Builders of robot axes and positioning tables need a brushless servo motor that bolts straight onto a NEMA 23 mount and turns a belt pulley or a coupling. They index, reverse and creep all day, so the shaft must turn evenly at low speed. An existing drive, in its own cabinet, feeds the motor through cable sets the customers already own.

The motor stands in indoor air of up to 40 °C, bolted to an aluminium plate 250 mm square, without a fan. It must warn the drive, through a 24 V, 10 mA stop input, before its winding is harmed. A technician must be able to change the feedback electronics with the motor still on the machine.

The maker is a small motor shop that machines metal and lays its windings by hand. Its tool room builds only simple tools, without slides. It will make 1,200 motors a year.

| Item | Target or limit |
|---|---|
| Torque | 1.0 N m continuous, 3.0 N m peak |
| Top speed | 5,800 rpm, with 550 W at the shaft |
| Drive | 340 V DC bus; 2.1 A rms continuous, 6.3 A rms for short peaks |
| Cogging, current off | at most 0.01 N m |
| Side load at mid-shaft | 90 N, for 20,000 running hours |
| Mount | NEMA 23: 57.15 mm frame, 38.1 × 1.6 mm pilot, 5.5 mm holes on a 47.14 mm square |
| Shaft | plain, 9.525 mm, 20.8 mm out |
| Length behind the mounting face | at most 175 mm |
| Height and width, plugs off | at most 85 and 65 mm |
| Mass | at most 2.0 kg |
| Feedback | 1,000 lines and index, three commutation signals, 5 V supply |
| Cable sets | MIL-DTL-26482 bayonet plugs, shell 14, coupling rings 29.4 mm across: 18-way feedback, 12-way power |
| Protection | IP40 |

## Design

**What the ratings ask for**

At 5,800 rpm (607 rad/s), 550 W is 0.91 N m, so 1.0 N m at low speed sets the copper loss. Top speed sets the voltage: the winding's back voltage must stay under 340 V. The 90 N belt pull acts 10.4 mm in front of the mounting face.

**No teeth in the stator**

A toothed stator is easier to wind and needs less magnet, but its teeth typically leave one to a few percent of rated torque as cogging. That is 0.01 N m or more here. I choose a slotless stator: a potted copper tube inside plain steel rings.

The price is a wide magnetic gap. The magnets are 4.6 mm thick and stand 4.35 mm from the iron. N40SH gives about 1.27 T × 4.6 / (4.6 + 1.05 × 4.35) = 0.64 T.

Four poles suit the frame. Half a pole's flux, 0.64 T × 19.7 mm / 2, crosses a ring 4.3 mm thick at about 1.5 T. Two poles would double that and saturate the steel.

**Length is spent on copper**

Three rows of 24 mm magnets give a 72 mm stack. Each phase has two coils of 85 turns of 0.425 mm wire. Back voltage between leads is 170 × 2 × 0.64 × 0.072 × 0.0197 × 0.955 × √3 = 0.51 V s/rad, or 310 V at top speed.

With warm magnets, 1.0 N m takes about 1.8 A rms. A phase has about 40 m of wire, 6.7 ohm hot, so the loss is 3 × 1.8² × 6.7 = 65 W.

Two rows would need half as many turns again in the same space, in thinner wire. Loss would rise to nearly 120 W. Four rows would make the motor about 179 mm long, over the limit.

I estimate 0.3 K/W from winding to case and 0.9 K/W from case to air. The winding then reaches 40 + 65 × 1.2 = 118 °C. A normally closed 125 °C thermostat on the rear end turns opens the drive's stop loop.

The case runs at 40 + 65 × 0.9 = 98 °C, which burns at a touch. The motor's instructions call for a guard of wire mesh wherever hands can reach it, 25 mm clear of the motor and with openings of at most 8 mm. The heat test is to be run inside that guard.

**Getting six coils into a 3 mm tube**

Full-pitch coils must cross at their ends. Three keep their end turns inside the tube; the other three flare outward over them. Each is taped in polyimide and potted in epoxy.

A 0.25 mm liner of aramid paper parts the coils from the stack, and moulded PPS cups guard its ends. The six sheets at each end of the stack are opened to 45.2 mm for the cups' collars, so they run close to saturation.

The M400-50A rings are stamped in a two-station die. A key on each ring lines up the stack and clocks the winding to the housing.

**A rotor that holds its magnets**

The shaft and its 25 mm hub are one turned piece of 420 stainless, which is magnetic and closes the flux path. A separate hub would add a joint that has to carry peak torque.

Twelve magnets are bonded between four non-magnetic keys. At 3.0 N m the bond carries 240 N over about 5,000 mm², or 0.05 MPa. A 304 sleeve, 0.2 mm thick, could hold magnets and keys alone at top speed at about 14 MPa of hoop stress, against a yield of about 205 MPa. It leaves 0.5 mm of air to the potted bore. Brass rings at both ends centre the sleeve and give metal for balancing.

**Bearings tucked inside the end turns**

The bearing bosses reach into the potted winding's 36 mm bore, which saves length. Bearing centres are 106.5 mm apart, so the belt puts 90 × (106.5 + 15.4) / 106.5 = 103 N on the front bearing and 13 N on the rear.

The front 6001 is held both ways by shoulders and circlips. The rear 6000 floats against a 40 N wave spring. If the rotor and shells warm by 60 K, aluminium outgrows steel by about 0.08 mm over that span; two fixed bearings would have to take it.

With the preload, the front bearing sees an equivalent load of about 150 N. Against a rating near 5.1 kN, fatigue life is over 100,000 h at top speed. The shaft bends at 8.5 MPa at the pulley shoulder and twists at 18 MPa at peak torque.

**Shells for 1,200 a year**

The housing is extruded 6063, sawn, bored and tapped. A die casting would need a deep-cored tool, beyond the simple ones this shop builds. A steel tube of the same section would add about 0.4 kg and break the mass limit. Hollow corners let a key reach the mounting screws.

The front flange and rear bell have round spigots and bearing seats, so they are turned from square 6061 bar. Close spigots centre them, a dowel clocks each, and four M3 screws hold each.

**Two receptacles on a narrow back**

One receptacle behind the other would lengthen the motor by about 29.5 mm, to 184 mm. Side by side they fit, at 29.5 mm pitch. The encoder housing is an extrusion 64 mm high, because the receptacles' rear shells need 8 mm wells in its roof.

Gaskets seal around bare metal lands. The lands set the squeeze and carry the earth path to the cover and receptacles.

**Feedback that comes off the back**

A 1,000-line disc and a four-pole ring magnet sit on one hub on the shaft's tail. The disc has 0.8 mm on each side in the read head's slot, far more than heat growth uses. One board carries the read head, Hall latches and line driver.

Phase and thermostat leads pass the bell in silicone grommets and end in latched plugs. The phase socket snaps into a bracket on the housing wall. Its leads and the earth lead have slack loops, so the socket can be wired at the housing's opening and then pushed home. No cable moves in use.

**Order of work**

1. Bond and wind the stator, pot it, and bond it into the hot housing.
2. Build and balance the rotor, and fit it to the flange and front bearing.
3. Guide this unit into the stator on a fixture, against the magnets' pull.
4. Fit the bell, code wheel, board, wired encoder housing and cover.

To change the board, switch the drive off and lock it, wait until its bus has discharged, let the motor cool, take off the cover, part the phase and signal plugs, undo two long screws and draw the encoder housing off. Unplug the thermostat and undo four board screws. The board slides 5 mm sideways off the disc and comes out. Work on the front bearing needs the motor off the machine, because the flange's screws lie under the mounting plate.

**Check against the brief**

- Continuous torque: 1.8 A against 2.1 A, met for current. The heat isn't shown: the estimated 118 °C is 7 K under the trip, and at standstill one phase can take 43 W and reach 98 + 43 × 0.9 = 137 °C. A higher trip point must be worked out from the heat test.
- Peak torque: 5.4 A against 6.3 A, met at low speed. At 5,000 rpm the warm back voltage is 310 × 0.9 × 5,000 / 5,800 = 240 V and resistance takes 5.4 × 6.7 × √6 = 89 V, of 340 V. Faster than that, the bus lacks the voltage for 3.0 N m. At 5,800 rpm that would be 1,820 W, where the brief asks for 550 W. Even the 5,000 rpm isn't sure until the winding's inductance and the drive's losses are worked in.
- 550 W at 5,800 rpm: a cold winding needs about 328 V of 340 V, without inductance, drive losses or iron drag. Not shown; if they take more than the 12 V left, the coils need fewer turns.
- Cogging: no teeth to cause it; the remainder is to be tested.
- Side load and life: bearing fatigue met; grease life at about 98 °C must be worked out from the grease maker's data.
- Mount and shaft: 57.15 mm frame, 38.1 × 1.6 mm pilot, 5.5 mm holes on 47.14 mm, 9.525 mm shaft 20.8 mm out, met. The shaft's first 2.4 mm is 12 mm thick.
- Length: 154.7 of 175 mm over the cover screws, met.
- Height 76.9 of 85 mm and width 58.1 of 65 mm: met. The receptacle flanges overhang the frame by 0.45 mm a side.
- Mass: 1.77 of 2.0 kg, met.
- Feedback signals: provided for, to be tested; the Hall latches and line driver are not drawn. They must be chosen for the case's 98 °C. The small JST GH plugs and sockets are rated to only 85 °C, so a type for more heat must replace them. Board change on the machine: met for access. Only screws with 0.2 mm of play place the new read head, so its signals are to be tested after a change; a centring gauge must be added if they fail.
- Cable sets: to be tested. At the nominal pitch the coupling rings pass with only 0.1 mm between them, which is awkward for fingers. Each receptacle can shift 0.25 mm in its well, so the two must be pushed apart before their screws are tightened. If the rings still bind, a wider encoder housing, within the 65 mm, must part them. The sets' pin layout is still to be asked of the buyer.
- Overheating signal: provided; the thermostat's trip lag is to be tested. At peak torque 586 W heats 150 g of copper by 10 K a second. From 125 °C, a PET liner, good for about 130 °C, would have half a second in hand. Aramid paper is good for 180 °C, which leaves (180 − 125) / 10 = 5.5 s at peak torque. The motor's instructions limit each peak to 1 s, and the rms current over any 10 s to 1.8 A, so that peaks can't add up.
- IP40: to be tested. There is no shaft seal, so the motor is not for wet places.

**Open points**

Still to be done; these hold up the motor's release:

- heat test inside the guard
- the other tests, sums, changes and questions left open above

design.py (build123d, millimetres) builds the pieces and their assembly, and ends with product, the parts list, where each made piece names the folder of its shop programs. Its other words: bodies: what moves as one, the first standing still; joins: how the copies of a body hold; joints: a tree, each at 0 in the pose drawn; flexible: thin and springy; cables: drawn only; order: each copy with the way it comes from, and how far; show: about six seconds of the product at work; stands: false if it is held, hung or bolted down; mounted: what a wall, door or bench holds; part_of: the larger machine; in_place: wound, tied or threaded where it sits; yearly: how many are made in a year; spec: the ratings, loads, sizes and flows of such a product; drives: what moves each axis; tools: tool points with their payload. Part 1 of 2:

FILE: design.py
"""Slotless brushless servo motor, NEMA 23, three stacks, with encoder, Hall sensors and two bayonet receptacles.

Pieces on the motor's axis are built with z pointing to the rear, x (u) to the far side and y (v) up.
"""
from math import atan2, cos, degrees, radians, sin, tan

from build123d import *


# Outside
FRAME, CORNER_R, EDGE, LEAD_IN = 57.15, 3, 0.3, 0.5
HALF = FRAME / 2
FLANGE_T, HOUSING_L, BELL_T, BOX_L, BOX_H, COVER_T = 8.8, 104, 6.5, 30.3, 64, 3
MOUNT_PITCH, MOUNT_D = 47.14, 5.5  # NEMA 23 bolt square
PILOT_D, PILOT_H, MOUTH_D = 38.1, 1.6, 23  # NEMA 23 pilot and its opening
SHAFT_D, SHAFT_OUT = 9.525, 20.8  # NEMA 23 shaft, 3/8 inch
SHOULDER_PROUD = 0.8  # a pulley pushed home runs clear of the pilot
FLUTES = [(5.8, 9.3, 1.2), (10.7, 16.3, 2.1)]  # from, to and depth, measured from the middle of each side
HOLLOW_R, RIB_R = 4.8, 0.3  # corner hollows, centred on the mounting holes, and the edges of the ribs
COVER_PITCH, COVER_EDGE_R, COVER_SCREW_L = 49.8, 0.5, 40
GASKET_T, GASKET_SET = 0.5, 0.4  # free and clamped
COVER_LAND_D = 5  # the cover seats and is earthed on four bare lands in its gasket

# Screws and dowels: metric sizes next to the inch ones
M3, M3_CORE, M3_CLEAR, M3_PITCH = 3, 2.5, 3.4, 0.5
M25, M25_CORE, M25_CLEAR, M25_PITCH = 2.5, 2.05, 2.7, 0.45
TIE_U, TIE_V, TIE_GRIP, TIE_SINK_D, TIE_SCREW_L = 15.8, 24, 3.2, 6, 10  # end screws in the housing's lands
TIE_TAP, TIE_DRILL, WASHER_T = 8, 9.5, 0.5
DOWEL_D, DOWEL_L, DOWEL_SWELL, DOWEL_SLIP_D, DOWEL_CORE = 2, 6, 2.08, 2.2, 1.9  # DIN 1474 grooved pins
DOWEL_IN, DOWEL_ROOM, REAM_RUNOUT = 3, 4, 0.7
BORE_D, STACK_BORE_D, RELIEF_D, RELIEF_W = 50.8, 51.7, 52.1, 1.5  # the step between the bores is the stack's shoulder
SPIGOT_PLAY, SPIGOT_H = 0.05, 2
FRONT_SPIGOT_D, REAR_SPIGOT_D = BORE_D - SPIGOT_PLAY, STACK_BORE_D - SPIGOT_PLAY

# Bearings: the front one is located both ways, the rear one floats on a wave spring
FRONT_BORE, FRONT_OD, FRONT_RING_D = 12, 28, 17.1  # 6001
REAR_BORE, REAR_OD, REAR_RING_D = 10, 26, 15.1  # 6000
BEARING_W, JOURNAL_FIT, REAR_SEAT_D = 8, 0.01, 26.01  # journals m5, rear seat H7
BALL_D, RACE_PLAY = 4.76, 0.03
FRONT_BEARING_X, FRONT_BOSS_D, FRONT_BOSS_END = 1, 32, 12.4
BORE_CLIP_T, BORE_GROOVE_D, BORE_GROOVE_W = 1.2, 29.4, 1.3  # DIN 472
SHAFT_CLIP_T, SHAFT_GROOVE_D, SHAFT_GROOVE_W = 1, 11.5, 1.1  # DIN 471
REAR_BOSS_D, REAR_BOSS_H, BELL_FLOOR, BELL_MOUTH_D = 32, 5.5, 1.8, 18
WAVE_OD, WAVE_ID, WAVE_T, WAVE_ROOM, WAVE_PRESS = 25.4, 20.4, 0.3, 2, 0.1

# Stator. The stack is built to its length within 0.25 under load, by adding or leaving out sheets; the count is nominal
LAM_T, LAM_COUNT, LAM_OD, LAM_ID = 0.5, 132, 51.6, 43
END_LAM_COUNT, END_LAM_ID = 6, 45.2  # at each end, opened for the end insulator's collar
END_PACK = LAM_T * END_LAM_COUNT
STACK_L = LAM_T * LAM_COUNT + 2 * END_PACK
KEY_W, KEY_H, KEY_PLAY = 3, 0.8, 0.3  # the stack's key and its way in the housing
CUP_D, CUP_WALL, CUP_H, CUP_DRAFT = 50.5, 0.9, 12, 0.6
COLLAR_D, COLLAR_L, COLLAR_EDGE = 44.9, 2.8, 0.2
CUP_TAPER, CUP_MOUTH = 2 * tan(radians(CUP_DRAFT)), CUP_D - 2 * CUP_WALL
CUP_FLOOR_D = CUP_MOUTH - CUP_TAPER * (CUP_H - CUP_WALL)
LINER_OD, LINER_T, LINER_OUT = 42.9, 0.25, 1.4  # it laps each end insulator by 3.7 and stands 0.5 out of it
LINER_ID, LINER_L = LINER_OD - 2 * LINER_T, STACK_L + 2 * LINER_OUT
TAPE_T = 0.1  # half-lapped round each coil
COIL_R0, COIL_R1, FLARE_R0, FLARE_R1 = 18.2, LINER_ID / 2, 21.35, 24.15  # over the tape
FLARE_START, RISER_END, FLARE_END, TURN_START, TURN_END = 1.5, 4, 10.3, 4.2, 12.5  # past the stack's ends
POT_BORE, POT_NOSE_D, POT_END = 36, 45.5, 14.5  # the resin covers the end turns by 2
END_ROOM, RECESS_D = 15.5, 47.5  # from the stack to the bell and to the floor of the flange's recess
BELT, BELT_GAP, LEAD_ANGLE = 30, 1, -60  # twelve coil sides; where the three phases meet and leave
STAT_L, STAT_W, STAT_T, STAT_CAP, STAT_AT, STAT_ANGLE = 9, 3.5, 2.2, 0.2, 12.4, -123  # thermostat
STAT_R = COIL_R1 + TAPE_T + STAT_CAP + STAT_T / 2
GROMMET_R, GROMMET_D, GROMMET_BORE, STAT_LEAD_ANGLE = 20.5, 7.5, 5.6, -96
GROMMET_HEAD_D, GROMMET_HEAD_T, GROMMET_BARB_D, GROMMET_BARB_L = 9, 1, 8.3, 0.8

# Rotor
HUB_D, MAGNET_ID, MAGNET_OD, MAGNET_ARC, POLES, STACKS = 25, 25.1, 34.3, 80, 4, 3
MAGNET_L, MAGNET_GAP = STACK_L / STACKS, 0.15  # glue lines, which take up magnets that are 0.1 long
HUB_L = STACK_L + (STACKS + 1) * MAGNET_GAP
POLE_KEY_W, POLE_KEY_H, POLE_SLOT_W, POLE_SLOT_DEPTH = 2, 5, 2.05, 1  # a key between each two poles
SLEEVE_OD, SLEEVE_T = 35, 0.2  # a glue line of 0.15 over the magnets
RING_D, RING_BORE, RING_SEAT_D, RING_T = 34.5, 18, 17.95, 4  # bonded; they centre the sleeve
SLEEVE_L = STACK_L + RING_T
NECK_D, TAIL_D, TAIL_OUT, CENTRE_DEPTH = 14.5, 7.98, 8.5, 2.2
FLAT_V = 3.5  # the set screw's flat, in line with a pole key
ROOT_R, SHOULDER_R = 0.4, 0.2

# Encoder; heights are measured from the bell's rear face
CAVITY, CAVITY_R = 51, 15
BOX_BOSS_D, BOX_SCREW_L, BOX_GRIP = 5.4, 30, 24.5  # the encoder housing's own screws
EHUB_D, EHUB_BORE, EHUB_START, SET_SCREW_AT, SET_SCREW_L = 16, 8, -1, 2, 4
DISC_D, DISC_BORE, DISC_T, DISC_AT = 25.4, 12.7, 0.2, 5
POLE_RING_D, POLE_RING_BORE, POLE_RING_T, POLE_RING_AT, GLUE_PLAY = 17, 10, 2, 7, 0.05
HEAD_W, HEAD_NOSE, HEAD_BACK, HEAD_H, HEAD_SLOT = 26.7, 9.2, 20.9, 10.2, 1.8  # read head
HEAD_HOLE_U, HEAD_HOLE_PITCH, HEAD_PIN_U, HEAD_PIN_PITCH, HEAD_PIN_HOLE = -14.7, 21, -22.1, 2.54, 1
BOARD_D, BOARD_W, BOARD_END, BOARD_T = 48.6, 28.4, 17, 1.6
SPACER_U, SPACER_D, SPACER_SEAT_D, SPACER_SINK = 12.8, 5, 5.2, 0.5
BOARD_SCREW_L, BELL_TAP, BELL_DRILL = 16, 5.6, 6.6
SIGNAL_AT, SIGNAL_WAYS, THERMO_AT, THERMO_WAYS = (1.5, -2.5), 13, (-2, -10), 2  # JST GH sockets
GH_PITCH, GH_T, GH_NOSE_T, GH_H, GH_FLOOR, GH_CATCH, GH_MATED = 1.25, 4.25, 2.6, 4.05, 1.5, 2.7, 7.3
PLUG_PLAY, LATCH_W, LATCH_T, BARB = 0.1, 3, 0.5, 0.5
PHASE_PITCH, PHASE_T, PHASE_W, PHASE_L, PHASE_IN, PHASE_OUT = 3, 6.6, 11.85, 16.9, 6.1, 7.9  # Micro-Fit pair
PHASE_U, PHASE_V, PHASE_AT, PHASE_CATCH = 16, 1, 24, 3  # a finger fits under the plug; its latch faces the cover
EAR_AT, EAR_W, EAR_T, EAR_L = 8, 3, 1.5, 5  # the socket's panel stops and barbs
PAD_W, PAD_H, PAD_TOP = 14, 7.5, 14  # the rib that carries the socket's bracket
BRACKET_T, BRACKET_R, PANEL_W, PANEL_H, FOOT_W, FOOT_END = 1.5, 1, 18, 11, 8, -7
FOOT_PITCH, FOOT_SCREW_L, WINDOW_PLAY = 6, 6, 0.2
EARTH_AT, EARTH_RIB_W, EARTH_TOP = (0, 21), 6.5, 24
LUG_T, LUG_L, LUG_BARREL_D, EARTH_SCREW_L = 0.8, 11, 3, 8

# Receptacles: MIL-DTL-26482 series 1, shell size 14, box mounting
PLATE, PLATE_T, PLATE_CORNER, PLATE_PITCH, PLATE_HOLE_D = 28.55, 1.6, 1.3, 23, 3.05
PLATE_U = 14.75  # two plugs with coupling rings of 29.4 mate side by side
PLATE_GASKET, PLATE_R = PLATE - 0.3, 2
BARREL_D, BARREL_BORE, BARREL_H, BARREL_FOOT_R = 22.2, 19, 10.9, 0.8
RIM = PLATE_T + BARREL_H
BAYONET_D, BAYONET_OUT, BAYONET_DOWN = 2, 1.3, 2.4
BAYONET_IN = 1
KEYWAYS, KEYWAY_DEPTH = [(180, 3.2), (285, 1.6), (320, 1.6), (35, 1.6), (85, 1.6)], 0.8  # angle and width
INSERT_D, SOCKET_FACE, PIN_TIP = 16.4, RIM - 0.7, RIM - 2.2
ENTRY_D, SOCKET_TOP = 1.3, SOCKET_FACE - 1.5
BACK_D, BACK_L, CUP_END, PIN_FACE = 20.9, 8, 11, 3.5  # rear shell and solder cups of a PT02E-14
SIZE_20, SIZE_16 = (1, 1.7), (1.6, 2.4)  # pin and body diameters of the contacts
WELL_D, WELL_DEPTH, WAY_FLAT, WAY_R, WAY_DEPTH = 21.4, 8, 7.6, 5, 16.5  # the way is as wide as the well, but for a flat at the cover screw
LAND_D, TOP_STOCK = 23, 0.8  # the shell seats and is earthed on a bare land inside its gasket
PLATE_SCREW_L, PLATE_TAP, PLATE_DRILL = 8, 6.8, 7.6

# Places along the axis, from the mounting face
HOUSING_X = FLANGE_T
BELL_X = HOUSING_X + HOUSING_L
BOX_X = BELL_X + BELL_T
COVER_X = BOX_X + BOX_L + GASKET_SET
STACK_END = BELL_X - SPIGOT_H - END_ROOM
STACK_X = STACK_END - STACK_L
RECESS_X = STACK_X - END_ROOM
HUB_X = STACK_X - (HUB_L - STACK_L) / 2
HUB_END = HUB_X + HUB_L
WAVE_X = BOX_X - BELL_FLOOR - WAVE_ROOM
REAR_BEARING_X = WAVE_X - BEARING_W
FRONT_SHOULDER = FRONT_BEARING_X + BEARING_W
TAIL_X, SHAFT_END = BOX_X + EHUB_START, BOX_X + TAIL_OUT
BOARD_X = BOX_X + HEAD_H
BOARD_TOP = BOARD_X + BOARD_T
PLATE_X, PLATE_Z = BOX_X + BOX_L / 2, BOX_H + GASKET_SET
BOX_TOP = BOX_H - HALF
PANEL_V, FOOT_U = PHASE_V + EAR_AT, PHASE_U + (PANEL_W - FOOT_W) / 2


def polar(r, angle):
    return r * cos(radians(angle)), r * sin(radians(angle))


def corners(u, v):
    return [(u, v), (-u, v), (-u, -v), (u, -v)]


# Hole patterns
MOUNT_HOLES = corners(MOUNT_PITCH / 2, MOUNT_PITCH / 2)
COVER_HOLES = corners(COVER_PITCH / 2, COVER_PITCH / 2)
PLATE_HOLES = corners(PLATE_PITCH / 2, PLATE_PITCH / 2)
TIE_HOLES = corners(TIE_U, TIE_V)
FRONT_DOWEL, REAR_DOWEL = (TIE_V, -TIE_U), (TIE_V, TIE_U)
BOX_HOLES = [(TIE_V, -TIE_U), (-TIE_V, TIE_U)]  # over two free lands of the housing
FOOT_HOLES = [(FOOT_U, side * FOOT_PITCH / 2) for side in (1, -1)]
BOX_DOWELS = [(25.5, -20), (-25.5, 20)]
HEAD_HOLES = [(HEAD_HOLE_U, side * HEAD_HOLE_PITCH / 2) for side in (1, -1)]
HEAD_PINS = [(HEAD_PIN_U, (2 - k) * HEAD_PIN_PITCH) for k in range(5)]
SPACERS = [(SPACER_U, v) for u, v in HEAD_HOLES]
BOARD_HOLES = HEAD_HOLES + SPACERS
GROMMETS = [polar(GROMMET_R, LEAD_ANGLE), polar(GROMMET_R, STAT_LEAD_ANGLE)]
SOCKETS_18 = [(0, 0), *(polar(3.3, 30 + 60 * k) for k in range(6)), *(polar(6.4, 360 / 11 * k) for k in range(11))]  # insert 14-18
PINS_16 = [polar(2.9, 90 * k) for k in range(4)]  # insert 14-12: three phases and earth
PINS_20 = [polar(6.3, 90 * k + side * 27) for k in range(4) for side in (1, -1)]


def half_section(points, roots=(), radius=ROOT_R):
    """Half of a round piece as (diameter, z) corners; those listed in roots are rounded."""
    with BuildSketch(Plane.XZ) as section:
        with BuildLine():
            Polyline([(d / 2, z) for d, z in points], close=True)
        make_face()
        if roots:
            fillet([section.vertices().sort_by_distance((d / 2, z, 0))[0] for d, z in roots], radius)
    return section.sketch


def band(r0, r1, z0, z1, radius, angle):
    """A rounded rectangle in the plane through the axis at that angle."""
    with BuildSketch(Plane.XZ.rotated((0, 0, angle))) as section:
        with Locations(((r0 + r1) / 2, (z0 + z1) / 2)):
            RectangleRounded(r1 - r0, z1 - z0, radius)
    return section.sketch


def housing_profile():
    """The fluted outline of the housing's extrusion."""
    with BuildSketch() as profile:
        Rectangle(FRAME, FRAME)
        reach = MOUNT_PITCH / 2 + HOLLOW_R
        with Locations(corners(reach, reach)):
            RectangleRounded(4 * HOLLOW_R, 4 * HOLLOW_R, HOLLOW_R, mode=Mode.SUBTRACT)
        for start, end, depth in FLUTES:
            radius = ((end - start) ** 2 / 4 + depth ** 2) / (2 * depth)
            with PolarLocations(HALF - depth + radius, 4):
                with Locations((0, (start + end) / 2), (0, -(start + end) / 2)):
                    Circle(radius, mode=Mode.SUBTRACT)
        fillet(profile.vertices().group_by(lambda corner: round(max(abs(corner.X), abs(corner.Y)), 3))[-1], RIB_R)
    return profile.sketch


def keyed_bore(d):
    """A bore of the housing with the way for the stack's key."""
    with BuildSketch() as bore:
        Circle(d / 2)
        RectangleRounded(LAM_OD / 2 + KEY_H + KEY_PLAY, KEY_W + KEY_PLAY, ROOT_R, align=(Align.MIN, Align.CENTER))
    return bore.sketch


def box_cavity():
    """The hollow of the encoder housing, with its screw bosses and the ribs for the earth screw and the bracket."""
    with BuildSketch() as cavity:
        RectangleRounded(CAVITY, CAVITY, CAVITY_R)
        wall, smooth = cavity.wire(), [corner.center() for corner in cavity.vertices()]
        with Locations(BOX_HOLES):
            Circle(BOX_BOSS_D / 2, mode=Mode.SUBTRACT)
        with Locations((CAVITY / 2, 0)):
            RectangleRounded(2 * PAD_H, PAD_W, 2 * ROOT_R, mode=Mode.SUBTRACT)
        SlotCenterPoint((EARTH_AT[0], CAVITY / 2), EARTH_AT, EARTH_RIB_W, mode=Mode.SUBTRACT)
        fillet([corner for corner in cavity.vertices() if wall.distance_to(corner) < 0.001 and corner.center() not in smooth], ROOT_R)
    return cavity.sketch


def box_profile():
    """The hollow extrusion of the encoder housing, with stock on its top."""
    with BuildSketch() as profile:
        with Locations((0, -HALF)):
            Rectangle(FRAME, BOX_H + TOP_STOCK, align=(Align.CENTER, Align.MIN))
        fillet(profile.vertices().group_by(Axis.Y)[0], CORNER_R)
        fillet(profile.vertices().group_by(Axis.Y)[-1], ROOT_R)
        add(box_cavity(), mode=Mode.SUBTRACT)
    return profile.sketch


UP = (Align.CENTER, Align.CENTER, Align.MIN)
DOWN = (Align.CENTER, Align.CENTER, Align.MAX)


# ---------------------------------------------------------------- shells

def make_front_flange():
    spigot_end = FLANGE_T + SPIGOT_H
    with BuildPart() as flange:
        with BuildSketch():
            RectangleRounded(FRAME, FRAME, CORNER_R)
            with Locations(MOUNT_HOLES):
                Circle(MOUNT_D / 2, mode=Mode.SUBTRACT)
        extrude(amount=FLANGE_T)
        chamfer(flange.faces().filter_by(Axis.Z).edges(), EDGE)
        # pilot, spigot and bearing boss
        revolve(half_section([(0, -PILOT_H), (PILOT_D - 2 * EDGE, -PILOT_H), (PILOT_D, EDGE - PILOT_H), (PILOT_D, 0), (0, 0)]), Axis.Z)
        revolve(half_section([(0, FLANGE_T), (FRONT_SPIGOT_D, FLANGE_T), (FRONT_SPIGOT_D, spigot_end - EDGE), (FRONT_SPIGOT_D - 2 * EDGE, spigot_end),
                              (FRONT_BOSS_D, spigot_end), (FRONT_BOSS_D, FRONT_BOSS_END), (0, FRONT_BOSS_END)]), Axis.Z)
        # recess for the potted end turns
        revolve(half_section([(FRONT_BOSS_D, RECESS_X), (RECESS_D, RECESS_X), (RECESS_D, spigot_end), (FRONT_BOSS_D, spigot_end)]), Axis.Z, mode=Mode.SUBTRACT)
        # bearing seat and circlip groove
        revolve(half_section([(0, -PILOT_H), (MOUTH_D, -PILOT_H), (MOUTH_D, FRONT_BEARING_X), (FRONT_OD, FRONT_BEARING_X), (FRONT_OD, FRONT_BOSS_END - LEAD_IN),
                              (FRONT_OD + 2 * LEAD_IN, FRONT_BOSS_END), (0, FRONT_BOSS_END)]), Axis.Z, mode=Mode.SUBTRACT)
        with Locations((0, 0, FRONT_SHOULDER)):
            Cylinder(BORE_GROOVE_D / 2, BORE_GROOVE_W, align=UP, mode=Mode.SUBTRACT)
        with Locations(Plane.XY.rotated((180, 0, 0))), Locations(TIE_HOLES):
            CounterBoreHole(M3_CLEAR / 2, TIE_SINK_D / 2, FLANGE_T - TIE_GRIP)
        with Locations((*FRONT_DOWEL, FLANGE_T)):
            Hole(DOWEL_D / 2, DOWEL_IN)
            Hole(DOWEL_CORE / 2, DOWEL_IN + REAM_RUNOUT)
    return flange.part


def make_housing():
    shoulder = STACK_X - HOUSING_X
    with BuildPart() as housing:
        extrude(housing_profile(), HOUSING_L)
        extrude(keyed_bore(BORE_D), HOUSING_L, mode=Mode.SUBTRACT)
        # the stack's seat with its shoulder and relief, and a lead-in at each end
        revolve(half_section([(0, shoulder), (RELIEF_D, shoulder), (RELIEF_D, shoulder + RELIEF_W), (STACK_BORE_D, shoulder + RELIEF_W),
                              (STACK_BORE_D, HOUSING_L - LEAD_IN), (STACK_BORE_D + 2 * LEAD_IN, HOUSING_L), (0, HOUSING_L)]), Axis.Z, mode=Mode.SUBTRACT)
        Cone(BORE_D / 2 + LEAD_IN, BORE_D / 2, LEAD_IN, align=UP, mode=Mode.SUBTRACT)
        for end, dowel in ((0, FRONT_DOWEL), (HOUSING_L, REAR_DOWEL)):
            with Locations((0, 0, end)):
                with Locations(TIE_HOLES):
                    Hole(M3 / 2, TIE_TAP)
                    Hole(M3_CORE / 2, TIE_DRILL)
                with Locations(dowel):
                    Hole(DOWEL_SLIP_D / 2, DOWEL_ROOM)
    return housing.part


def make_rear_bell():
    floor = BELL_T - BELL_FLOOR
    with BuildPart() as bell:
        with BuildSketch():
            RectangleRounded(FRAME, FRAME, CORNER_R)
        extrude(amount=BELL_T)
        chamfer(bell.faces().filter_by(Axis.Z).edges(), EDGE)
        with Locations(Plane.XY.rotated((180, 0, 0))), Locations(COVER_HOLES):
            CounterSinkHole(M3 / 2, M3_CLEAR / 2, counter_sink_angle=90)
        # spigot, bearing boss and seat
        revolve(half_section([(0, 0), (REAR_SPIGOT_D, 0), (REAR_SPIGOT_D, EDGE - SPIGOT_H), (REAR_SPIGOT_D - 2 * EDGE, -SPIGOT_H), (REAR_BOSS_D, -SPIGOT_H),
                              (REAR_BOSS_D, -REAR_BOSS_H), (0, -REAR_BOSS_H)], [(REAR_BOSS_D, -SPIGOT_H)], SHOULDER_R), Axis.Z)
        revolve(half_section([(0, -REAR_BOSS_H), (REAR_SEAT_D + 2 * LEAD_IN, -REAR_BOSS_H), (REAR_SEAT_D, LEAD_IN - REAR_BOSS_H), (REAR_SEAT_D, floor),
                              (BELL_MOUTH_D, floor), (BELL_MOUTH_D, BELL_T), (0, BELL_T)]), Axis.Z, mode=Mode.SUBTRACT)
        # holes of the rear face
        with Locations((0, 0, BELL_T)):
            with Locations(TIE_HOLES):
                CounterBoreHole(M3_CLEAR / 2, TIE_SINK_D / 2, BELL_T - TIE_GRIP)
            with Locations(GROMMETS):
                CounterSinkHole(GROMMET_D / 2, (GROMMET_D + EDGE) / 2, counter_sink_angle=90)
            with Locations(BOARD_HOLES):
                Hole(M25 / 2, BELL_TAP)
                Hole(M25_CORE / 2, BELL_DRILL)
            with Locations(SPACERS):
                Hole(SPACER_SEAT_D / 2, SPACER_SINK)
            with Locations(BOX_HOLES):
                Hole(M3 / 2)
        with Locations((*REAR_DOWEL, 0), *[(u, v, BELL_T) for u, v in BOX_DOWELS]):
            Hole(DOWEL_D / 2, DOWEL_IN)
            Hole(DOWEL_CORE / 2, DOWEL_IN + REAM_RUNOUT)
    return bell.part


def make_encoder_housing():
    top = Plane((0, BOX_TOP, BOX_L / 2), x_dir=(1, 0, 0), z_dir=(0, 1, 0))
    seats = [Plane((side * PLATE_U, BOX_TOP, BOX_L / 2), x_dir=(side, 0, 0), z_dir=(0, 1, 0)) for side in (-1, 1)]
    with BuildPart() as box:
        extrude(box_profile(), BOX_L)
        split(bisect_by=top, keep=Keep.BOTTOM)
        chamfer(box.edges().group_by(Axis.Y)[-1], EDGE)
        with Locations((0, 0, BOX_L)), Locations(COVER_HOLES):
            Cylinder(COVER_LAND_D / 2, GASKET_SET, align=UP)
            Hole(M3_CLEAR / 2)
        # dowels and screws to the bell
        with Locations([Location(spot, (180, 0, 0)) for spot in BOX_DOWELS]):
            CounterSinkHole(DOWEL_SLIP_D / 2, DOWEL_SLIP_D / 2 + EDGE, DOWEL_ROOM, 90)
        with Locations((0, 0, BOX_L)), Locations(BOX_HOLES):
            CounterBoreHole(M3_CLEAR / 2, TIE_SINK_D / 2, BOX_L - BOX_GRIP)
        # the two ribs are milled down and tapped
        with Locations((0, CAVITY / 4, EARTH_TOP)):
            Box(CAVITY - 2 * CAVITY_R, CAVITY / 2, BOX_L, align=UP, mode=Mode.SUBTRACT)
        with Locations((*EARTH_AT, EARTH_TOP)):
            Hole(M3 / 2, TIE_TAP)
            Hole(M3_CORE / 2, TIE_DRILL)
        with Locations((CAVITY / 4, 0, PAD_TOP)):
            Box(CAVITY / 2, CAVITY - 2 * CAVITY_R, BOX_L, align=UP, mode=Mode.SUBTRACT)
        with Locations((0, 0, PAD_TOP)), Locations(FOOT_HOLES):
            Hole(M25 / 2, BELL_TAP)
            Hole(M25_CORE / 2, BELL_DRILL)
        # a land, a well, a wire way and four tapped holes under each receptacle
        with Locations(seats):
            Cylinder(LAND_D / 2, GASKET_SET, align=UP)
            with Locations((0, 0, GASKET_SET)):
                CounterSinkHole(WELL_D / 2, WELL_D / 2 + EDGE, WELL_DEPTH + GASKET_SET, 90)
            with Locations(PLATE_HOLES):
                Hole(M25 / 2, PLATE_TAP)
                Hole(M25_CORE / 2, PLATE_DRILL)
        with BuildSketch(*seats) as way:
            Circle(WELL_D / 2)
            split(bisect_by=Plane.YZ.offset(WAY_FLAT), keep=Keep.BOTTOM)
            fillet(way.vertices().group_by(Axis.X)[-1], WAY_R)
        extrude(amount=-WAY_DEPTH, mode=Mode.SUBTRACT)
    return box.part


def make_cover():
    with BuildPart() as cover:
        with BuildSketch():
            RectangleRounded(FRAME, FRAME, CORNER_R)
        extrude(amount=COVER_T)
        fillet(cover.edges().group_by(Axis.Z)[-1], COVER_EDGE_R)
        with Locations(COVER_HOLES):
            Hole(M3_CLEAR / 2)
    return cover.part


def make_cover_gasket():
    with BuildPart() as gasket:
        with BuildSketch():
            RectangleRounded(FRAME, FRAME, CORNER_R)
            RectangleRounded(CAVITY, CAVITY, CAVITY_R, mode=Mode.SUBTRACT)
            with Locations(COVER_HOLES):
                Circle((COVER_LAND_D + EDGE) / 2, mode=Mode.SUBTRACT)
        extrude(amount=GASKET_T)
    return gasket.part


def make_receptacle_gasket():
    with BuildPart() as gasket:
        with BuildSketch():
            RectangleRounded(PLATE_GASKET, PLATE_GASKET, PLATE_R)
            Circle(LAND_D / 2 + EDGE, mode=Mode.SUBTRACT)
            with Locations(PLATE_HOLES):
                Circle(M25_CLEAR / 2, mode=Mode.SUBTRACT)
        extrude(amount=GASKET_T)
    return gasket.part


# ---------------------------------------------------------------- stator

def keyed_ring(bore):
    """A toothless ring; its key lines up the stack, and clocks it in the winding fixture and in the housing."""
    with BuildSketch() as ring:
        Circle(LAM_OD / 2)
        Rectangle(LAM_OD / 2 + KEY_H, KEY_W, align=(Align.MIN, Align.CENTER))
        fillet(ring.vertices(), LAM_T / 2)
        Circle(bore / 2, mode=Mode.SUBTRACT)
    return ring.sketch


def make_lamination():
    with BuildPart() as lamination:
        extrude(keyed_ring(LAM_ID), LAM_T)
    return lamination.part


def make_end_lamination():
    with BuildPart() as lamination:
        extrude(keyed_ring(END_LAM_ID), LAM_T)
    return lamination.part


def make_stator_liner():
    with BuildPart() as liner:
        Cylinder(LINER_OD / 2, LINER_L, align=UP)
        Hole(LINER_ID / 2)
    return liner.part


def make_end_insulator():
    """A cup that keeps the end turns off the stack and the housing. Its collar enters the stack, and is bonded over the liner."""
    heel, root = (CUP_D - CUP_TAPER * CUP_H, 0), (CUP_FLOOR_D, CUP_WALL)
    collar = [(LAM_ID, 0), (LAM_ID + CUP_TAPER * COLLAR_L, -COLLAR_L), (COLLAR_D - CUP_TAPER * COLLAR_L, -COLLAR_L), (COLLAR_D, 0)]
    with BuildPart() as cup:
        revolve(half_section([*collar, heel, (CUP_D, CUP_H), (CUP_MOUTH, CUP_H), root, (LAM_ID, CUP_WALL)], [heel, root]), Axis.Z)
        chamfer(cup.edges().group_by(Axis.Z)[0], COLLAR_EDGE)
        fillet(cup.edges().filter_by(GeomType.CIRCLE).filter_by(lambda edge: abs(2 * edge.radius - COLLAR_D) < 0.001), LAM_T / 2)
    return cup.part


def straight_bundle(inset):
    """A full-pitch coil whose end turns stay in the winding's tube, so far inside the surface of its tape."""
    gap = BELT_GAP + 2 * degrees(inset / COIL_R0)
    arc, window = 4 * BELT - gap, 2 * BELT + gap
    with BuildPart() as coil:
        with BuildSketch(Plane.XZ.rotated((0, 0, -arc / 2))):
            with Locations(((COIL_R0 + COIL_R1) / 2, STACK_L / 2)):
                Rectangle(COIL_R1 - COIL_R0 - 2 * inset, STACK_L + 2 * (TURN_END - inset))
        revolve(axis=Axis.Z, revolution_arc=arc)
        fillet(coil.edges().sort_by(SortBy.LENGTH)[:4], 3 - inset)
        revolve(band(COIL_R0 - 1, COIL_R1 + 1, -TURN_START - inset, STACK_L + TURN_START + inset, 0.5, -window / 2), Axis.Z, window, mode=Mode.SUBTRACT)
    return coil.part


def flared_bundle(inset):
    """A full-pitch coil whose end turns are formed outward, over the sides of its neighbours."""
    gap = BELT_GAP + 2 * degrees(inset / COIL_R0)
    arc, side = 4 * BELT - gap, BELT - gap
    with BuildPart() as coil:
        for start, end in ((-FLARE_END, -FLARE_START), (STACK_L + FLARE_START, STACK_L + FLARE_END)):
            revolve(band(FLARE_R0 + inset, FLARE_R1 - inset, start + inset, end - inset, 0.6 - inset, -arc / 2), Axis.Z, arc)
        for angle in (-arc / 2, arc / 2 - side):
            with BuildSketch(Plane.XZ.rotated((0, 0, angle))) as leg:
                with Locations((COIL_R0 + inset, STACK_L / 2)):
                    Rectangle((FLARE_R0 + FLARE_R1) / 2 - COIL_R0, STACK_L + 2 * (RISER_END - inset), align=(Align.MIN, Align.CENTER))
                fillet(leg.vertices().group_by(Axis.X)[0], 2.5 - inset)
                with Locations((COIL_R1 - inset, STACK_L / 2)):
                    Rectangle(FLARE_R1 - COIL_R1, STACK_L + 2 * (FLARE_START + inset), align=(Align.MIN, Align.CENTER), mode=Mode.SUBTRACT)
            revolve(axis=Axis.Z, revolution_arc=side)
    return coil.part


def make_straight_coil():
    return straight_bundle(TAPE_T)


def make_flared_coil():
    return flared_bundle(TAPE_T)


def make_phase_tape(bundle, angle):
    """The phase insulation: it wraps the whole coil, and closes round the sleeves of its leads."""
    with BuildPart() as tape:
        add(bundle(0))
        add(bundle(TAPE_T), mode=Mode.SUBTRACT)
        add(axial(STACK_X, turn=angle).inverse() * lead_body(coil_links()[0]), mode=Mode.SUBTRACT)  # only the front lead's opening
    return tape.part


def thermostat_body(skin):
    with BuildPart() as body:
        with Locations((STAT_R, 0, 0)):
            Box(STAT_T + 2 * skin, STAT_L + 2 * skin, STAT_W + 2 * skin)
        fillet(body.edges().filter_by(Axis.Z), 0.8 + skin)
    return body.part


def make_thermostat():
    """A bimetal switch, potted on the taped end turns."""
    return thermostat_body(0)


def make_thermostat_cap():
    with BuildPart() as cap:
        add(thermostat_body(STAT_CAP))
        add(thermostat_body(0), mode=Mode.SUBTRACT)
        for wire in thermostat_leads():
            add(axial(STACK_END + STAT_AT, turn=STAT_ANGLE).inverse() * lead_body(wire, 2), mode=Mode.SUBTRACT)
    return cap.part


def make_potting():
    """Epoxy, poured under vacuum between the insulators and a mandrel. The end plates bear on the cups and hold the leads at their angle to the stack's key."""
    end = [(LINER_ID, LINER_OUT), (LINER_OD, LINER_OUT), (LINER_OD, CUP_WALL), (CUP_FLOOR_D, CUP_WALL), (CUP_MOUTH, CUP_H)]
    mouth = [(POT_BORE + 2 * LEAD_IN, POT_END), (POT_BORE, POT_END - LEAD_IN)]
    front = [(d, -past) for d, past in (*end, (POT_NOSE_D + 2 * EDGE, CUP_H), (POT_NOSE_D, POT_END), *mouth)]
    rear = [(d, STACK_L + past) for d, past in (*end, (CUP_MOUTH - 2 * EDGE, POT_END), *mouth)]
    with BuildPart() as potting:
        revolve(half_section(front[::-1] + rear, [(CUP_FLOOR_D, -CUP_WALL), (CUP_FLOOR_D, STACK_L + CUP_WALL)]), Axis.Z)
        for bundle, angles in ((straight_bundle(0), STRAIGHT_ANGLES), (flared_bundle(0), FLARED_ANGLES)):
            with PolarLocations(0, len(angles), angles[0]):
                add(bundle, mode=Mode.SUBTRACT)
        add(Location((0, 0, STACK_L + STAT_AT), STAT_ANGLE) * thermostat_body(STAT_CAP), mode=Mode.SUBTRACT)
        for body in [lead_body(wire) for wire in coil_links()] + [lead_body(wire, 2) for wire in winding_leads() + thermostat_leads()]:
            add(axial(STACK_X).inverse() * body, mode=Mode.SUBTRACT)
    return potting.part


def make_grommet():
    with BuildPart() as grommet:
        Cylinder(GROMMET_D / 2, BELL_T + SPIGOT_H, align=DOWN)
        Cylinder(GROMMET_HEAD_D / 2, GROMMET_HEAD_T, align=UP)
        with Locations((0, 0, -BELL_T - SPIGOT_H)):
            Cylinder(GROMMET_BARB_D / 2, GROMMET_BARB_L, align=DOWN)
        chamfer(grommet.edges().sort_by(Axis.Z)[0], LEAD_IN)
        Hole(GROMMET_BORE / 2)
    return grommet.part


# ---------------------------------------------------------------- rotor

# Diameter and end of each step, from the hub outward
FRONT_STEPS = [(RING_SEAT_D, HUB_X - RING_T - LEAD_IN), (NECK_D, FRONT_SHOULDER), (FRONT_BORE + JOURNAL_FIT, -PILOT_H - SHOULDER_PROUD), (SHAFT_D, -SHAFT_OUT)]
REAR_STEPS = [(RING_SEAT_D, HUB_END + RING_T + LEAD_IN), (NECK_D, REAR_BEARING_X), (REAR_BORE + JOURNAL_FIT, TAIL_X), (TAIL_D, SHAFT_END)]
KEY_ANGLES = [k * 360 / POLES for k in range(POLES)]
POLE_ANGLES = [angle + 180 / POLES for angle in KEY_ANGLES]


def make_shaft():
    with BuildPart() as shaft:
        with Locations((0, 0, HUB_X)):
            Cylinder(HUB_D / 2, HUB_L, align=UP)
        for start, way, steps in ((HUB_X, -1, FRONT_STEPS), (HUB_END, 1, REAR_STEPS)):
            outline, roots = [(0, start - way), (HUB_D, start - way), (HUB_D, start)], []
            for d, end in steps:
                roots.append((d, start))
                outline += [(d, start), (d, end - way * EDGE), (d - 2 * EDGE, end)]
                start = end
            revolve(half_section([*outline, (0, start)], roots, SHOULDER_R), Axis.Z)
        # circlip groove, and the centres on which it is ground
        with BuildSketch(Plane.XY.offset(FRONT_BEARING_X)):
            Circle(FRONT_BORE)
            Circle(SHAFT_GROOVE_D / 2, mode=Mode.SUBTRACT)
        extrude(amount=-SHAFT_GROOVE_W, mode=Mode.SUBTRACT)
        with Locations(Location((0, 0, -SHAFT_OUT)), Location((0, 0, SHAFT_END), (180, 0, 0))):
            Cone(CENTRE_DEPTH * tan(radians(30)), 0, CENTRE_DEPTH, align=UP, mode=Mode.SUBTRACT)
        # slots for the pole keys, and the flat that times the code wheel to them
        with BuildSketch(Plane.XY.offset(HUB_X)):
            with PolarLocations(HUB_D / 2, POLES):
                Rectangle(2 * POLE_SLOT_DEPTH, POLE_SLOT_W)
        extrude(amount=HUB_L, mode=Mode.SUBTRACT)
        with Locations((0, FLAT_V, BOX_X)):
            Box(TAIL_D, TAIL_D, TAIL_OUT, align=(Align.CENTER, Align.MIN, Align.MIN), mode=Mode.SUBTRACT)
    return shaft.part


def make_pole_key():
    """Non-magnetic; it stands in a slot of the hub and keeps the magnets of all three rows within half a degree."""
    with BuildPart() as key:
        Box(POLE_KEY_H, POLE_KEY_W, STACK_L, align=UP)
    return key.part


def make_rotor_magnet():
    with BuildPart() as magnet:
        revolve(half_section([(MAGNET_ID, 0), (MAGNET_OD, 0), (MAGNET_OD, MAGNET_L), (MAGNET_ID, MAGNET_L)]), Axis.Z, MAGNET_ARC)
    return magnet.part


def make_balance_ring():
    with BuildPart() as ring:
        Cylinder(RING_D / 2, RING_T, align=UP)
        Hole(RING_BORE / 2)
        chamfer(ring.edges().filter_by(GeomType.CIRCLE), EDGE)
    return ring.part


def make_rotor_sleeve():
    with BuildPart() as sleeve:
        Cylinder(SLEEVE_OD / 2, SLEEVE_L, align=UP)
        Hole(SLEEVE_OD / 2 - SLEEVE_T)
    return sleeve.part


def make_inner_ring(bore, land, outside):
    with BuildPart() as ring:
        Cylinder(land / 2, BEARING_W, align=UP)
        Hole(bore / 2)
        chamfer(ring.edges().filter_by(GeomType.CIRCLE).sort_by(SortBy.RADIUS)[:2], EDGE)
        with Locations((0, 0, BEARING_W / 2)):
            Torus((bore + outside) / 4, BALL_D / 2 + RACE_PLAY, mode=Mode.SUBTRACT)
    return ring.part


def make_outer_ring(bore, land, outside):
    with BuildPart() as ring:
        Cylinder(outside / 2, BEARING_W, align=UP)
        chamfer(ring.edges().filter_by(GeomType.CIRCLE), EDGE)
        Hole(land / 2 + EDGE)
        with Locations((0, 0, BEARING_W / 2)):
            Torus((bore + outside) / 4, BALL_D / 2)
    return ring.part


def make_circlip(seat, width, thickness, lug):
    """Seated on the diameter seat; a negative width lies inside it, for a bore."""
    eye_r = seat / 2 + (lug + 0.3) * (1 if width > 0 else -1)
    eyes = [((eye_r ** 2 - (lug + 0.8) ** 2) ** 0.5, side * (lug + 0.8)) for side in (1, -1)]
    with BuildPart() as clip:
        with BuildSketch():
            Circle(seat / 2 + max(width, 0))
            Circle(seat / 2 + min(width, 0), mode=Mode.SUBTRACT)
            with Locations(eyes):
                Circle(lug)
                Circle(lug / 2, mode=Mode.SUBTRACT)
            Rectangle(seat, 2, align=(Align.MIN, Align.CENTER), mode=Mode.SUBTRACT)
        extrude(amount=thickness)
    return clip.part


def make_wave_spring():
    rise = (WAVE_ROOM + 2 * WAVE_PRESS - WAVE_T) / 2
    with BuildPart() as spring:
        with BuildLine(mode=Mode.PRIVATE):
            rims = [Spline([(*polar(d / 2, a), rise * (1 - cos(radians(3 * a)))) for a in range(0, 360, 10)], periodic=True) for d in (WAVE_ID, WAVE_OD)]
        add(Solid.extrude(Face.make_surface_from_curves(*(rim.edge() for rim in rims)), (0, 0, WAVE_T)))
    return spring.part


# ---------------------------------------------------------------- encoder and wiring

EHUB_END = POLE_RING_AT + POLE_RING_T
EHUB_STEPS = [(EHUB_D, EHUB_START, DISC_AT), (DISC_BORE - GLUE_PLAY, DISC_AT, POLE_RING_AT), (POLE_RING_BORE - GLUE_PLAY, POLE_RING_AT, EHUB_END)]
SPACER_L = HEAD_H + SPACER_SINK


def make_encoder_hub():
    """The shaft's shoulder centres the disc in the read head's slot, and the set screw on its flat times the Hall signals."""
    with BuildPart() as hub:
        for d, start, end in EHUB_STEPS:
            with Locations((0, 0, start)):
                Cylinder(d / 2, end - start, align=UP)
            chamfer(hub.edges().sort_by(Axis.Z)[-1], EDGE)
        Hole(EHUB_BORE / 2)
        chamfer(hub.edges().group_by(Axis.Z)[0], EDGE)
        with Locations(Location((0, 0, SET_SCREW_AT), (-90, 0, 0))):
            Cylinder(M3 / 2, EHUB_D, align=UP, mode=Mode.SUBTRACT)
    return hub.part


def make_code_disc():
    with BuildPart() as disc:
        Cylinder(DISC_D / 2, DISC_T, align=UP)
        Hole(DISC_BORE / 2)
    return disc.part


def make_commutation_magnet():
    with BuildPart() as ring:
        Cylinder(POLE_RING_D / 2, POLE_RING_T, align=UP)
        Hole(POLE_RING_BORE / 2)
    return ring.part


def make_read_head():
    """A slotted optical module; its five pins are bent up through the board."""
    pin, root = 0.6, HEAD_H - 3
    with BuildPart() as head:
        with BuildSketch():
            with Locations((-(HEAD_NOSE + HEAD_BACK) / 2, 0)):
                RectangleRounded(HEAD_BACK - HEAD_NOSE, HEAD_W, 2.5)
            with Locations(HEAD_HOLES):
                Circle(M25_CLEAR / 2, mode=Mode.SUBTRACT)
        extrude(amount=HEAD_H)
        with Locations((0, 0, DISC_AT + DISC_T / 2)):
            Cylinder(DISC_D / 2 + 1, HEAD_SLOT, mode=Mode.SUBTRACT)
        with Locations([(u - pin / 2, v, root) for u, v in HEAD_PINS]):
            Box(3, pin, pin, align=(Align.MIN, Align.CENTER, Align.MIN))
            Box(pin, pin, 6, align=(Align.MIN, Align.CENTER, Align.MIN))
    return head.part


def make_feedback_board():
    with BuildPart() as board:
        with BuildSketch():
            Circle(BOARD_D / 2)
            with Locations((BOARD_END, 0)):
                Rectangle(BOARD_D, BOARD_W, align=(Align.MAX, Align.CENTER), mode=Mode.INTERSECT)
        extrude(amount=BOARD_T)
        with Locations(BOARD_HOLES):
            Hole(M25_CLEAR / 2)
        with Locations(HEAD_PINS):
            Hole(HEAD_PIN_HOLE / 2)
    return board.part


def make_board_spacer():
    with BuildPart() as spacer:
        Cylinder(SPACER_D / 2, SPACER_L, align=UP)
        chamfer(spacer.edges().filter_by(GeomType.CIRCLE), EDGE)
        Hole(M25_CLEAR / 2)
    return spacer.part


def side_view(points):
    """The outline of a latch or catch as (y, z) corners."""
    with BuildSketch(Plane.YZ) as view:
        with BuildLine():
            Polyline(points, close=True)
        make_face()
    return view.sketch


def make_gh_socket(ways):
    span, wall = (ways + 1) * GH_PITCH, -GH_T / 2
    with BuildPart() as socket:
        Box(span + 2, GH_T, GH_H, align=UP)
        with Locations((0, 0, GH_FLOOR)):
            Box(span + PLUG_PLAY, GH_NOSE_T + PLUG_PLAY, GH_H, align=UP, mode=Mode.SUBTRACT)
            with Locations((span / 2 - 1, GH_T / 2)):
                Box(1 + PLUG_PLAY, 2, GH_H, align=UP, mode=Mode.SUBTRACT)  # keyway
        extrude(side_view([(wall, GH_CATCH), (wall - BARB, GH_CATCH), (wall, GH_H)]), LATCH_W / 2, both=True)
    return socket.part


def make_gh_plug(ways):
    span, wall = (ways + 1) * GH_PITCH, -GH_T / 2 - PLUG_PLAY / 2
    arm, back = wall - BARB, wall - BARB - LATCH_T
    with BuildPart() as plug:
        with BuildSketch(Plane.XY.offset(GH_FLOOR)):
            Rectangle(span, GH_NOSE_T)
            with Locations((span / 2 - 1, GH_NOSE_T / 2)):
                Rectangle(1, 1.4)  # key
        extrude(amount=GH_MATED - GH_FLOOR)
        chamfer(plug.edges().group_by(Axis.Z)[0], EDGE)
        extrude(side_view([(0, GH_MATED), (back, GH_MATED), (back, GH_FLOOR), (arm, GH_FLOOR), (wall, GH_CATCH), (arm, GH_CATCH),
                           (arm, GH_MATED - LATCH_T), (0, GH_MATED - LATCH_T)]), LATCH_W / 2, both=True)
    return plug.part


def make_phase_socket():
    wall, flank, catch = -PHASE_T / 2, PHASE_W / 2, EAR_AT + BRACKET_T + PLUG_PLAY / 2
    with BuildPart() as socket:
        Box(PHASE_W, PHASE_T, PHASE_L, align=UP)
        with BuildSketch() as mouth:
            Rectangle(PHASE_W - 2 + PLUG_PLAY, PHASE_T - 2 + PLUG_PLAY)
            chamfer(mouth.vertices().group_by(Axis.Y)[-1], 1)  # key
        extrude(amount=PHASE_IN, mode=Mode.SUBTRACT)
        extrude(side_view([(wall, 1), (wall - BARB, PHASE_CATCH), (wall, PHASE_CATCH)]), LATCH_W / 2, both=True)
        # on each side a stop, which takes the plug's push, and a barb on a sprung arm
        with BuildSketch(Plane.XZ):
            with Locations((flank, EAR_AT)):
                Rectangle(EAR_T, EAR_T, align=(Align.MIN, Align.MAX))
            Polygon((flank, catch), (flank + BARB + WINDOW_PLAY / 2, catch), (flank, catch + EAR_L), align=None)
            mirror(about=Plane.YZ)
        extrude(amount=EAR_W / 2, both=True)
        with BuildSketch(Plane.XZ):
            with Locations((flank - EAR_T, catch - LATCH_T)):
                Rectangle(EAR_T / 2, EAR_L + LATCH_T, align=Align.MIN)
                Rectangle(EAR_T, LATCH_T, align=Align.MIN)
            mirror(about=Plane.YZ)
        extrude(amount=PHASE_T, both=True, mode=Mode.SUBTRACT)
    return socket.part


def make_socket_bracket():
    """An angle with the Micro-Fit panel cut-out, standing on its rib."""
    back, window = PANEL_V + BRACKET_T, PHASE_AT - PAD_TOP
    with BuildPart() as bracket:
        with BuildSketch(Plane.YZ.offset(FOOT_U)) as angle:
            Polygon((FOOT_END, 0), (back, 0), (back, window), (PANEL_V, window), (PANEL_V, BRACKET_T), (FOOT_END, BRACKET_T), align=None)
            fillet(angle.vertices().sort_by_distance((back, 0, 0))[0], 2 * BRACKET_T)
            fillet(angle.vertices().sort_by_distance((PANEL_V, BRACKET_T, 0))[0], BRACKET_T)
        extrude(amount=FOOT_W / 2, both=True)
        fillet(bracket.edges().filter_by(Axis.Z).group_by(Axis.Y)[0], BRACKET_R)
        with BuildSketch(Plane.XZ.offset(-back)), Locations((PHASE_U, window)):
            RectangleRounded(PANEL_W, PANEL_H, BRACKET_R)
        extrude(amount=BRACKET_T)
        with Locations((PHASE_U, PANEL_V, window)):
            Box(PHASE_W + WINDOW_PLAY, 2 * BRACKET_T, PHASE_T + WINDOW_PLAY, mode=Mode.SUBTRACT)
        with Locations(FOOT_HOLES):
            Hole(M25_CLEAR / 2)
    return bracket.part


def make_phase_plug():
    wall, root, tip = -PHASE_T / 2 - PLUG_PLAY / 2, -PHASE_OUT / 2, PHASE_CATCH + 2
    arm, back = wall - BARB, wall - BARB - 2 * LATCH_T
    with BuildPart() as plug:
        with BuildSketch(Plane.XY.offset(-PHASE_OUT)) as nose:
            Rectangle(PHASE_W - 2, PHASE_T - 2)
            chamfer(nose.vertices().group_by(Axis.Y)[-1], 1)  # key
        extrude(amount=PHASE_OUT + PHASE_IN)
        chamfer(plug.edges().group_by(Axis.Z)[-1], EDGE)
        extrude(side_view([(0, root), (back, root), (back, tip), (arm, tip), (wall, PHASE_CATCH), (arm, PHASE_CATCH),
                           (arm, root + 2 * LATCH_T), (0, root + 2 * LATCH_T)]), LATCH_W / 2, both=True)
    return plug.part


def make_earth_lug():
    with BuildPart() as lug:
        with BuildSketch():
            Circle(3)
            Rectangle(LUG_L - 1, 2, align=(Align.MIN, Align.CENTER))
            Circle(1.6, mode=Mode.SUBTRACT)
        extrude(amount=LUG_T)
        with Locations(Location((LUG_L, 0, LUG_T / 2 + LUG_BARREL_D / 2), (0, 90, 0))):
            Cylinder(LUG_BARREL_D / 2, 5, align=DOWN)
    return lug.part

# ---------------------------------------------------------------- receptacles, z up from under the flange

BAYONETS = [Rot(0, 0, angle) * Location((BARREL_D / 2 - BAYONET_IN, 0, RIM - BAYONET_DOWN), (0, 90, 0)) for angle in (0, 120, 240)]


def make_receptacle_shell():
    with BuildPart() as shell:
        with BuildSketch() as plate:
            Rectangle(PLATE, PLATE)
            chamfer(plate.vertices(), PLATE_CORNER)
        extrude(amount=PLATE_T)
        chamfer(shell.edges().group_by(Axis.Z)[-1], SHOULDER_R)
        Cylinder(BARREL_D / 2, RIM, align=UP)
        fillet(shell.edges().filter_by(GeomType.CIRCLE).sort_by(Axis.Z)[0], BARREL_FOOT_R)
        fillet(shell.edges().sort_by(Axis.Z)[-1], LEAD_IN)
        Cylinder(BACK_D / 2, BACK_L, align=DOWN)
        with Locations(BAYONETS):
            Cylinder(BAYONET_D / 2, 2 * BAYONET_OUT, align=UP, mode=Mode.SUBTRACT)
        with BuildSketch(Plane.XY.offset(PIN_FACE)):
            Circle(BARREL_BORE / 2)
            for angle, width in KEYWAYS:
                with PolarLocations(BARREL_BORE / 2, 1, angle):
                    Rectangle(2 * KEYWAY_DEPTH, width)
        extrude(amount=RIM, mode=Mode.SUBTRACT)
        Hole(INSERT_D / 2)
        with Locations(PLATE_HOLES):
            Hole(PLATE_HOLE_D / 2)
    return shell.part


def make_bayonet_pin():
    """Steel, set into the aluminium barrel."""
    with BuildPart() as pin:
        Cylinder(BAYONET_D / 2, BAYONET_IN + BAYONET_OUT, align=UP)
        fillet(pin.edges().sort_by(Axis.Z)[-1], EDGE)
    return pin.part


def make_socket_insert():
    with BuildPart() as insert:
        with Locations((0, 0, -BACK_L)):
            Cylinder(INSERT_D / 2, BACK_L + SOCKET_FACE, align=UP)
        fillet(insert.edges().sort_by(Axis.Z)[-1], ROOT_R)
        with Locations(SOCKETS_18):
            Hole(ENTRY_D / 2)
            with Locations((0, 0, SOCKET_TOP)):
                Cylinder(SIZE_20[1] / 2, SOCKET_TOP + BACK_L, align=DOWN, mode=Mode.SUBTRACT)
    return insert.part


def make_pin_insert():
    with BuildPart() as insert:
        with Locations((0, 0, -BACK_L)):
            Cylinder(INSERT_D / 2, BACK_L + PIN_FACE, align=UP)
        with Locations(PINS_20):
            Hole(SIZE_20[1] / 2)
        with Locations(PINS_16):
            Hole(SIZE_16[1] / 2)
    return insert.part


def make_socket_contact(pin, body):
    with BuildPart() as contact:
        with Locations((0, 0, SOCKET_TOP)):
            Cylinder(body / 2, SOCKET_TOP + CUP_END, align=DOWN)
            Hole(pin / 2, 6)
    return contact.part


def make_pin_contact(pin, body):
    with BuildPart() as contact:
        with Locations((0, 0, PIN_FACE)):
            Cylinder(body / 2, PIN_FACE + CUP_END, align=DOWN)
            Cylinder(pin / 2, PIN_TIP - PIN_FACE, align=UP)
        fillet(contact.edges().sort_by(Axis.Z)[-1], 0.4 * pin)
    return contact.part


# ---------------------------------------------------------------- standard fasteners

def make_cap_screw(d, length):
    head, key = {M3: (5.5, 2.5), M25: (4.5, 2)}[d]
    with BuildPart() as screw:
        Cylinder(head / 2, d, align=UP)
        fillet(screw.edges().sort_by(Axis.Z)[-1], 0.15 * d)
        Cylinder(d / 2, length, align=DOWN)
        chamfer(screw.edges().sort_by(Axis.Z)[0], 0.12 * d)
        with BuildSketch(Plane.XY.offset(d)):
            RegularPolygon(key / 2, 6, major_radius=False)
        extrude(amount=-0.55 * d, mode=Mode.SUBTRACT)
    return screw.part


def make_button_screw(length):
    with BuildPart() as screw:
        with BuildSketch(Plane.XZ):
            with BuildLine():
                Polyline((1.3, 1.65), (0, 1.65), (0, 0), (2.85, 0), (2.85, 0.35))
                RadiusArc((1.3, 1.65), (2.85, 0.35), 2.4)
            make_face()
        revolve(axis=Axis.Z)
        Cylinder(M3 / 2, length, align=DOWN)
        chamfer(screw.edges().sort_by(Axis.Z)[0], 0.12 * M3)
        with BuildSketch(Plane.XY.offset(0.65)):
            RegularPolygon(1, 6, major_radius=False)
        extrude(amount=2, mode=Mode.SUBTRACT)
    return screw.part


def make_set_screw():
    with BuildPart() as screw:
        Cylinder(M3 / 2, SET_SCREW_L, align=DOWN)
        chamfer(screw.edges().sort_by(Axis.Z)[0], 0.12 * M3)
        with BuildSketch():
            RegularPolygon(0.75, 6, major_radius=False)
        extrude(amount=-1.5, mode=Mode.SUBTRACT)
    return screw.part


def make_spring_washer(d):
    outside, bore = {M3: (7, 3.2), M25: (6, 2.7)}[d]
    with BuildPart() as washer:
        Cylinder(outside / 2, WASHER_T, align=UP)
        Hole(bore / 2)
    return washer.part


def make_dowel():
    with BuildPart() as dowel:
        Cylinder(DOWEL_D / 2, DOWEL_L, align=UP)
        chamfer(dowel.edges().filter_by(GeomType.CIRCLE), 0.2)
        for angle in (0, 120, 240):
            with BuildSketch(Plane.XZ.rotated((0, 0, angle))):
                Polygon((0, LEAD_IN), (DOWEL_CORE / 2, LEAD_IN), (DOWEL_SWELL / 2, DOWEL_IN), (0, DOWEL_IN), align=None)
            extrude(amount=EDGE / 2, both=True)
    return dowel.part


# ---------------------------------------------------------------- places and leads

def point(x, u=0, v=0):
    return [x, u, HALF + v]


def axial(x, u=0, v=0, turn=0, way=1):
    """A place with its z along the motor's axis: to the rear, or with way -1 to the front."""
    return Location(Plane(point(x, u, v), x_dir=(0, 1, 0), z_dir=(way, 0, 0))) * Rot(0, 0, turn)


def on_top(side, dx=0, dy=0, dz=0):
    """A place on the feedback (side -1) or the power (side 1) receptacle."""
    return Location((PLATE_X + dx, side * PLATE_U + dy, PLATE_Z + dz))


REAR, FRONT, ABOVE, BELOW = [1, 0, 0], [-1, 0, 0], [0, 0, 1], [0, 0, -1]
POWER_WIRE, SIGNAL_WIRE = 1.3, 0.8  # PTFE 22 and 28 AWG, 600 V
THERMO_WIRE = 1  # triple-insulated 28 AWG, reinforced insulation of 4 kV
LINK_WIRE, LINK_AT, LINK_R0, LINK_R1 = 1.1, 11, 21.9, 23.5  # magnet wire in class H glass sleeving, and its two lanes
LOOP_R, LOOP_AT, LOOP_ASIDE = 4.2, (7.4, 19), 1.5  # slack of the power leads; its centre is measured from the bell and the axis
STRAIGHT_ANGLES = [LEAD_ANGLE + 60 + 120 * k for k in range(3)]  # phases U, V, W
FLARED_ANGLES = [angle + 180 for angle in STRAIGHT_ANGLES]
PHASE_COLOURS, PHASE_WAYS = ["black plastic", "red plastic", "white plastic"], [PHASE_U + k * PHASE_PITCH for k in (-1, 0, 1)]


def lead(d, finish, *stations):
    return {"d": d, "finish": finish, "through": [["frame", list(at), list(way)] for at, way in stations]}


def lead_body(wire, stations=None):
    """The room that a lead takes over its first stations, or over all."""
    _, places, ways = zip(*wire["through"][:stations])
    with BuildPart() as body:
        with BuildLine():
            Spline([Vector(at) for at in places], tangents=[Vector(way).normalized() for way in ways])
        with BuildSketch(Plane(places[0], z_dir=ways[0])):
            Circle(wire["d"] / 2)
        sweep()
    return body.part


def cup(side, spot, below=0):
    return on_top(side, *spot, -CUP_END - below).position, ABOVE


def round_axis(x, r, angle, rearward=0, outward=0):
    """A station that heads round the axis, leaning so many degrees to the rear and outward."""
    return point(x, *polar(r, angle)), [tan(radians(rearward)), *polar(1, angle + 90 - outward)]


def plug_way(at, ways, k):
    return at[0] + (k - (ways - 1) / 2) * GH_PITCH, at[1]


def coil_links():
    """Each phase is a straight coil in series with the flared one opposite, linked at the front; the star point lies at the rear, opposite the leads. All are sleeved and potted."""
    x, root, flare, star = STACK_X - LINK_AT, COIL_R1 - LINK_WIRE / 2, FLARE_END - LINK_WIRE / 2, LEAD_ANGLE + 180
    middle = (FLARE_R0 + FLARE_R1) / 2
    lanes = [(LINK_R0, 8), (LINK_R0, 35), (LINK_R0, 65), (LINK_R1, 90), (LINK_R1, 115), (LINK_R1, 145), (LINK_R1, 170)]
    links = [[round_axis(x, root, angle, outward=45), *(round_axis(x, r, angle + a) for r, a in lanes),
              round_axis(STACK_X - flare, LINK_R1 - EDGE, angle + 180, rearward=40)] for angle in STRAIGHT_ANGLES]
    x = STACK_END + LINK_AT + EDGE
    links.append([round_axis(STACK_END + flare, middle, star - 25, rearward=45), round_axis(x, middle, star - 14), round_axis(x, root, star - 2, outward=-45)])
    links.append([round_axis(x, root, star + 2, outward=45), round_axis(x, middle, star + 14), round_axis(STACK_END + flare, middle, star + 25, rearward=-45)])
    return [lead(LINK_WIRE, "white plastic", *stations) for stations in links]


def winding_leads():
    """From the winding through the bell, and in a slack bow to the phase plug."""
    starts = [(TURN_END, COIL_R0 + 1.5, -5), (TURN_END, COIL_R0 + 1.5, 5), (FLARE_END, FLARE_R0 + 1.2, 0)]
    leads = []
    for (past, r, aside), colour, way in zip(starts, PHASE_COLOURS, PHASE_WAYS):
        u, v = polar(r, LEAD_ANGLE + aside)
        x = BOX_X + PHASE_AT
        leads.append(lead(POWER_WIRE, colour, (point(STACK_END + past - POWER_WIRE, u, v), REAR), (point(BOX_X + 6, u, v), REAR), (point(x - 5.5, (u + 3 * way) / 4, v - 3), [4, 1, 0]),
                          (point(x, way, v + 3), ABOVE), (point(x, way, PHASE_V - PHASE_OUT), ABOVE)))
    return leads
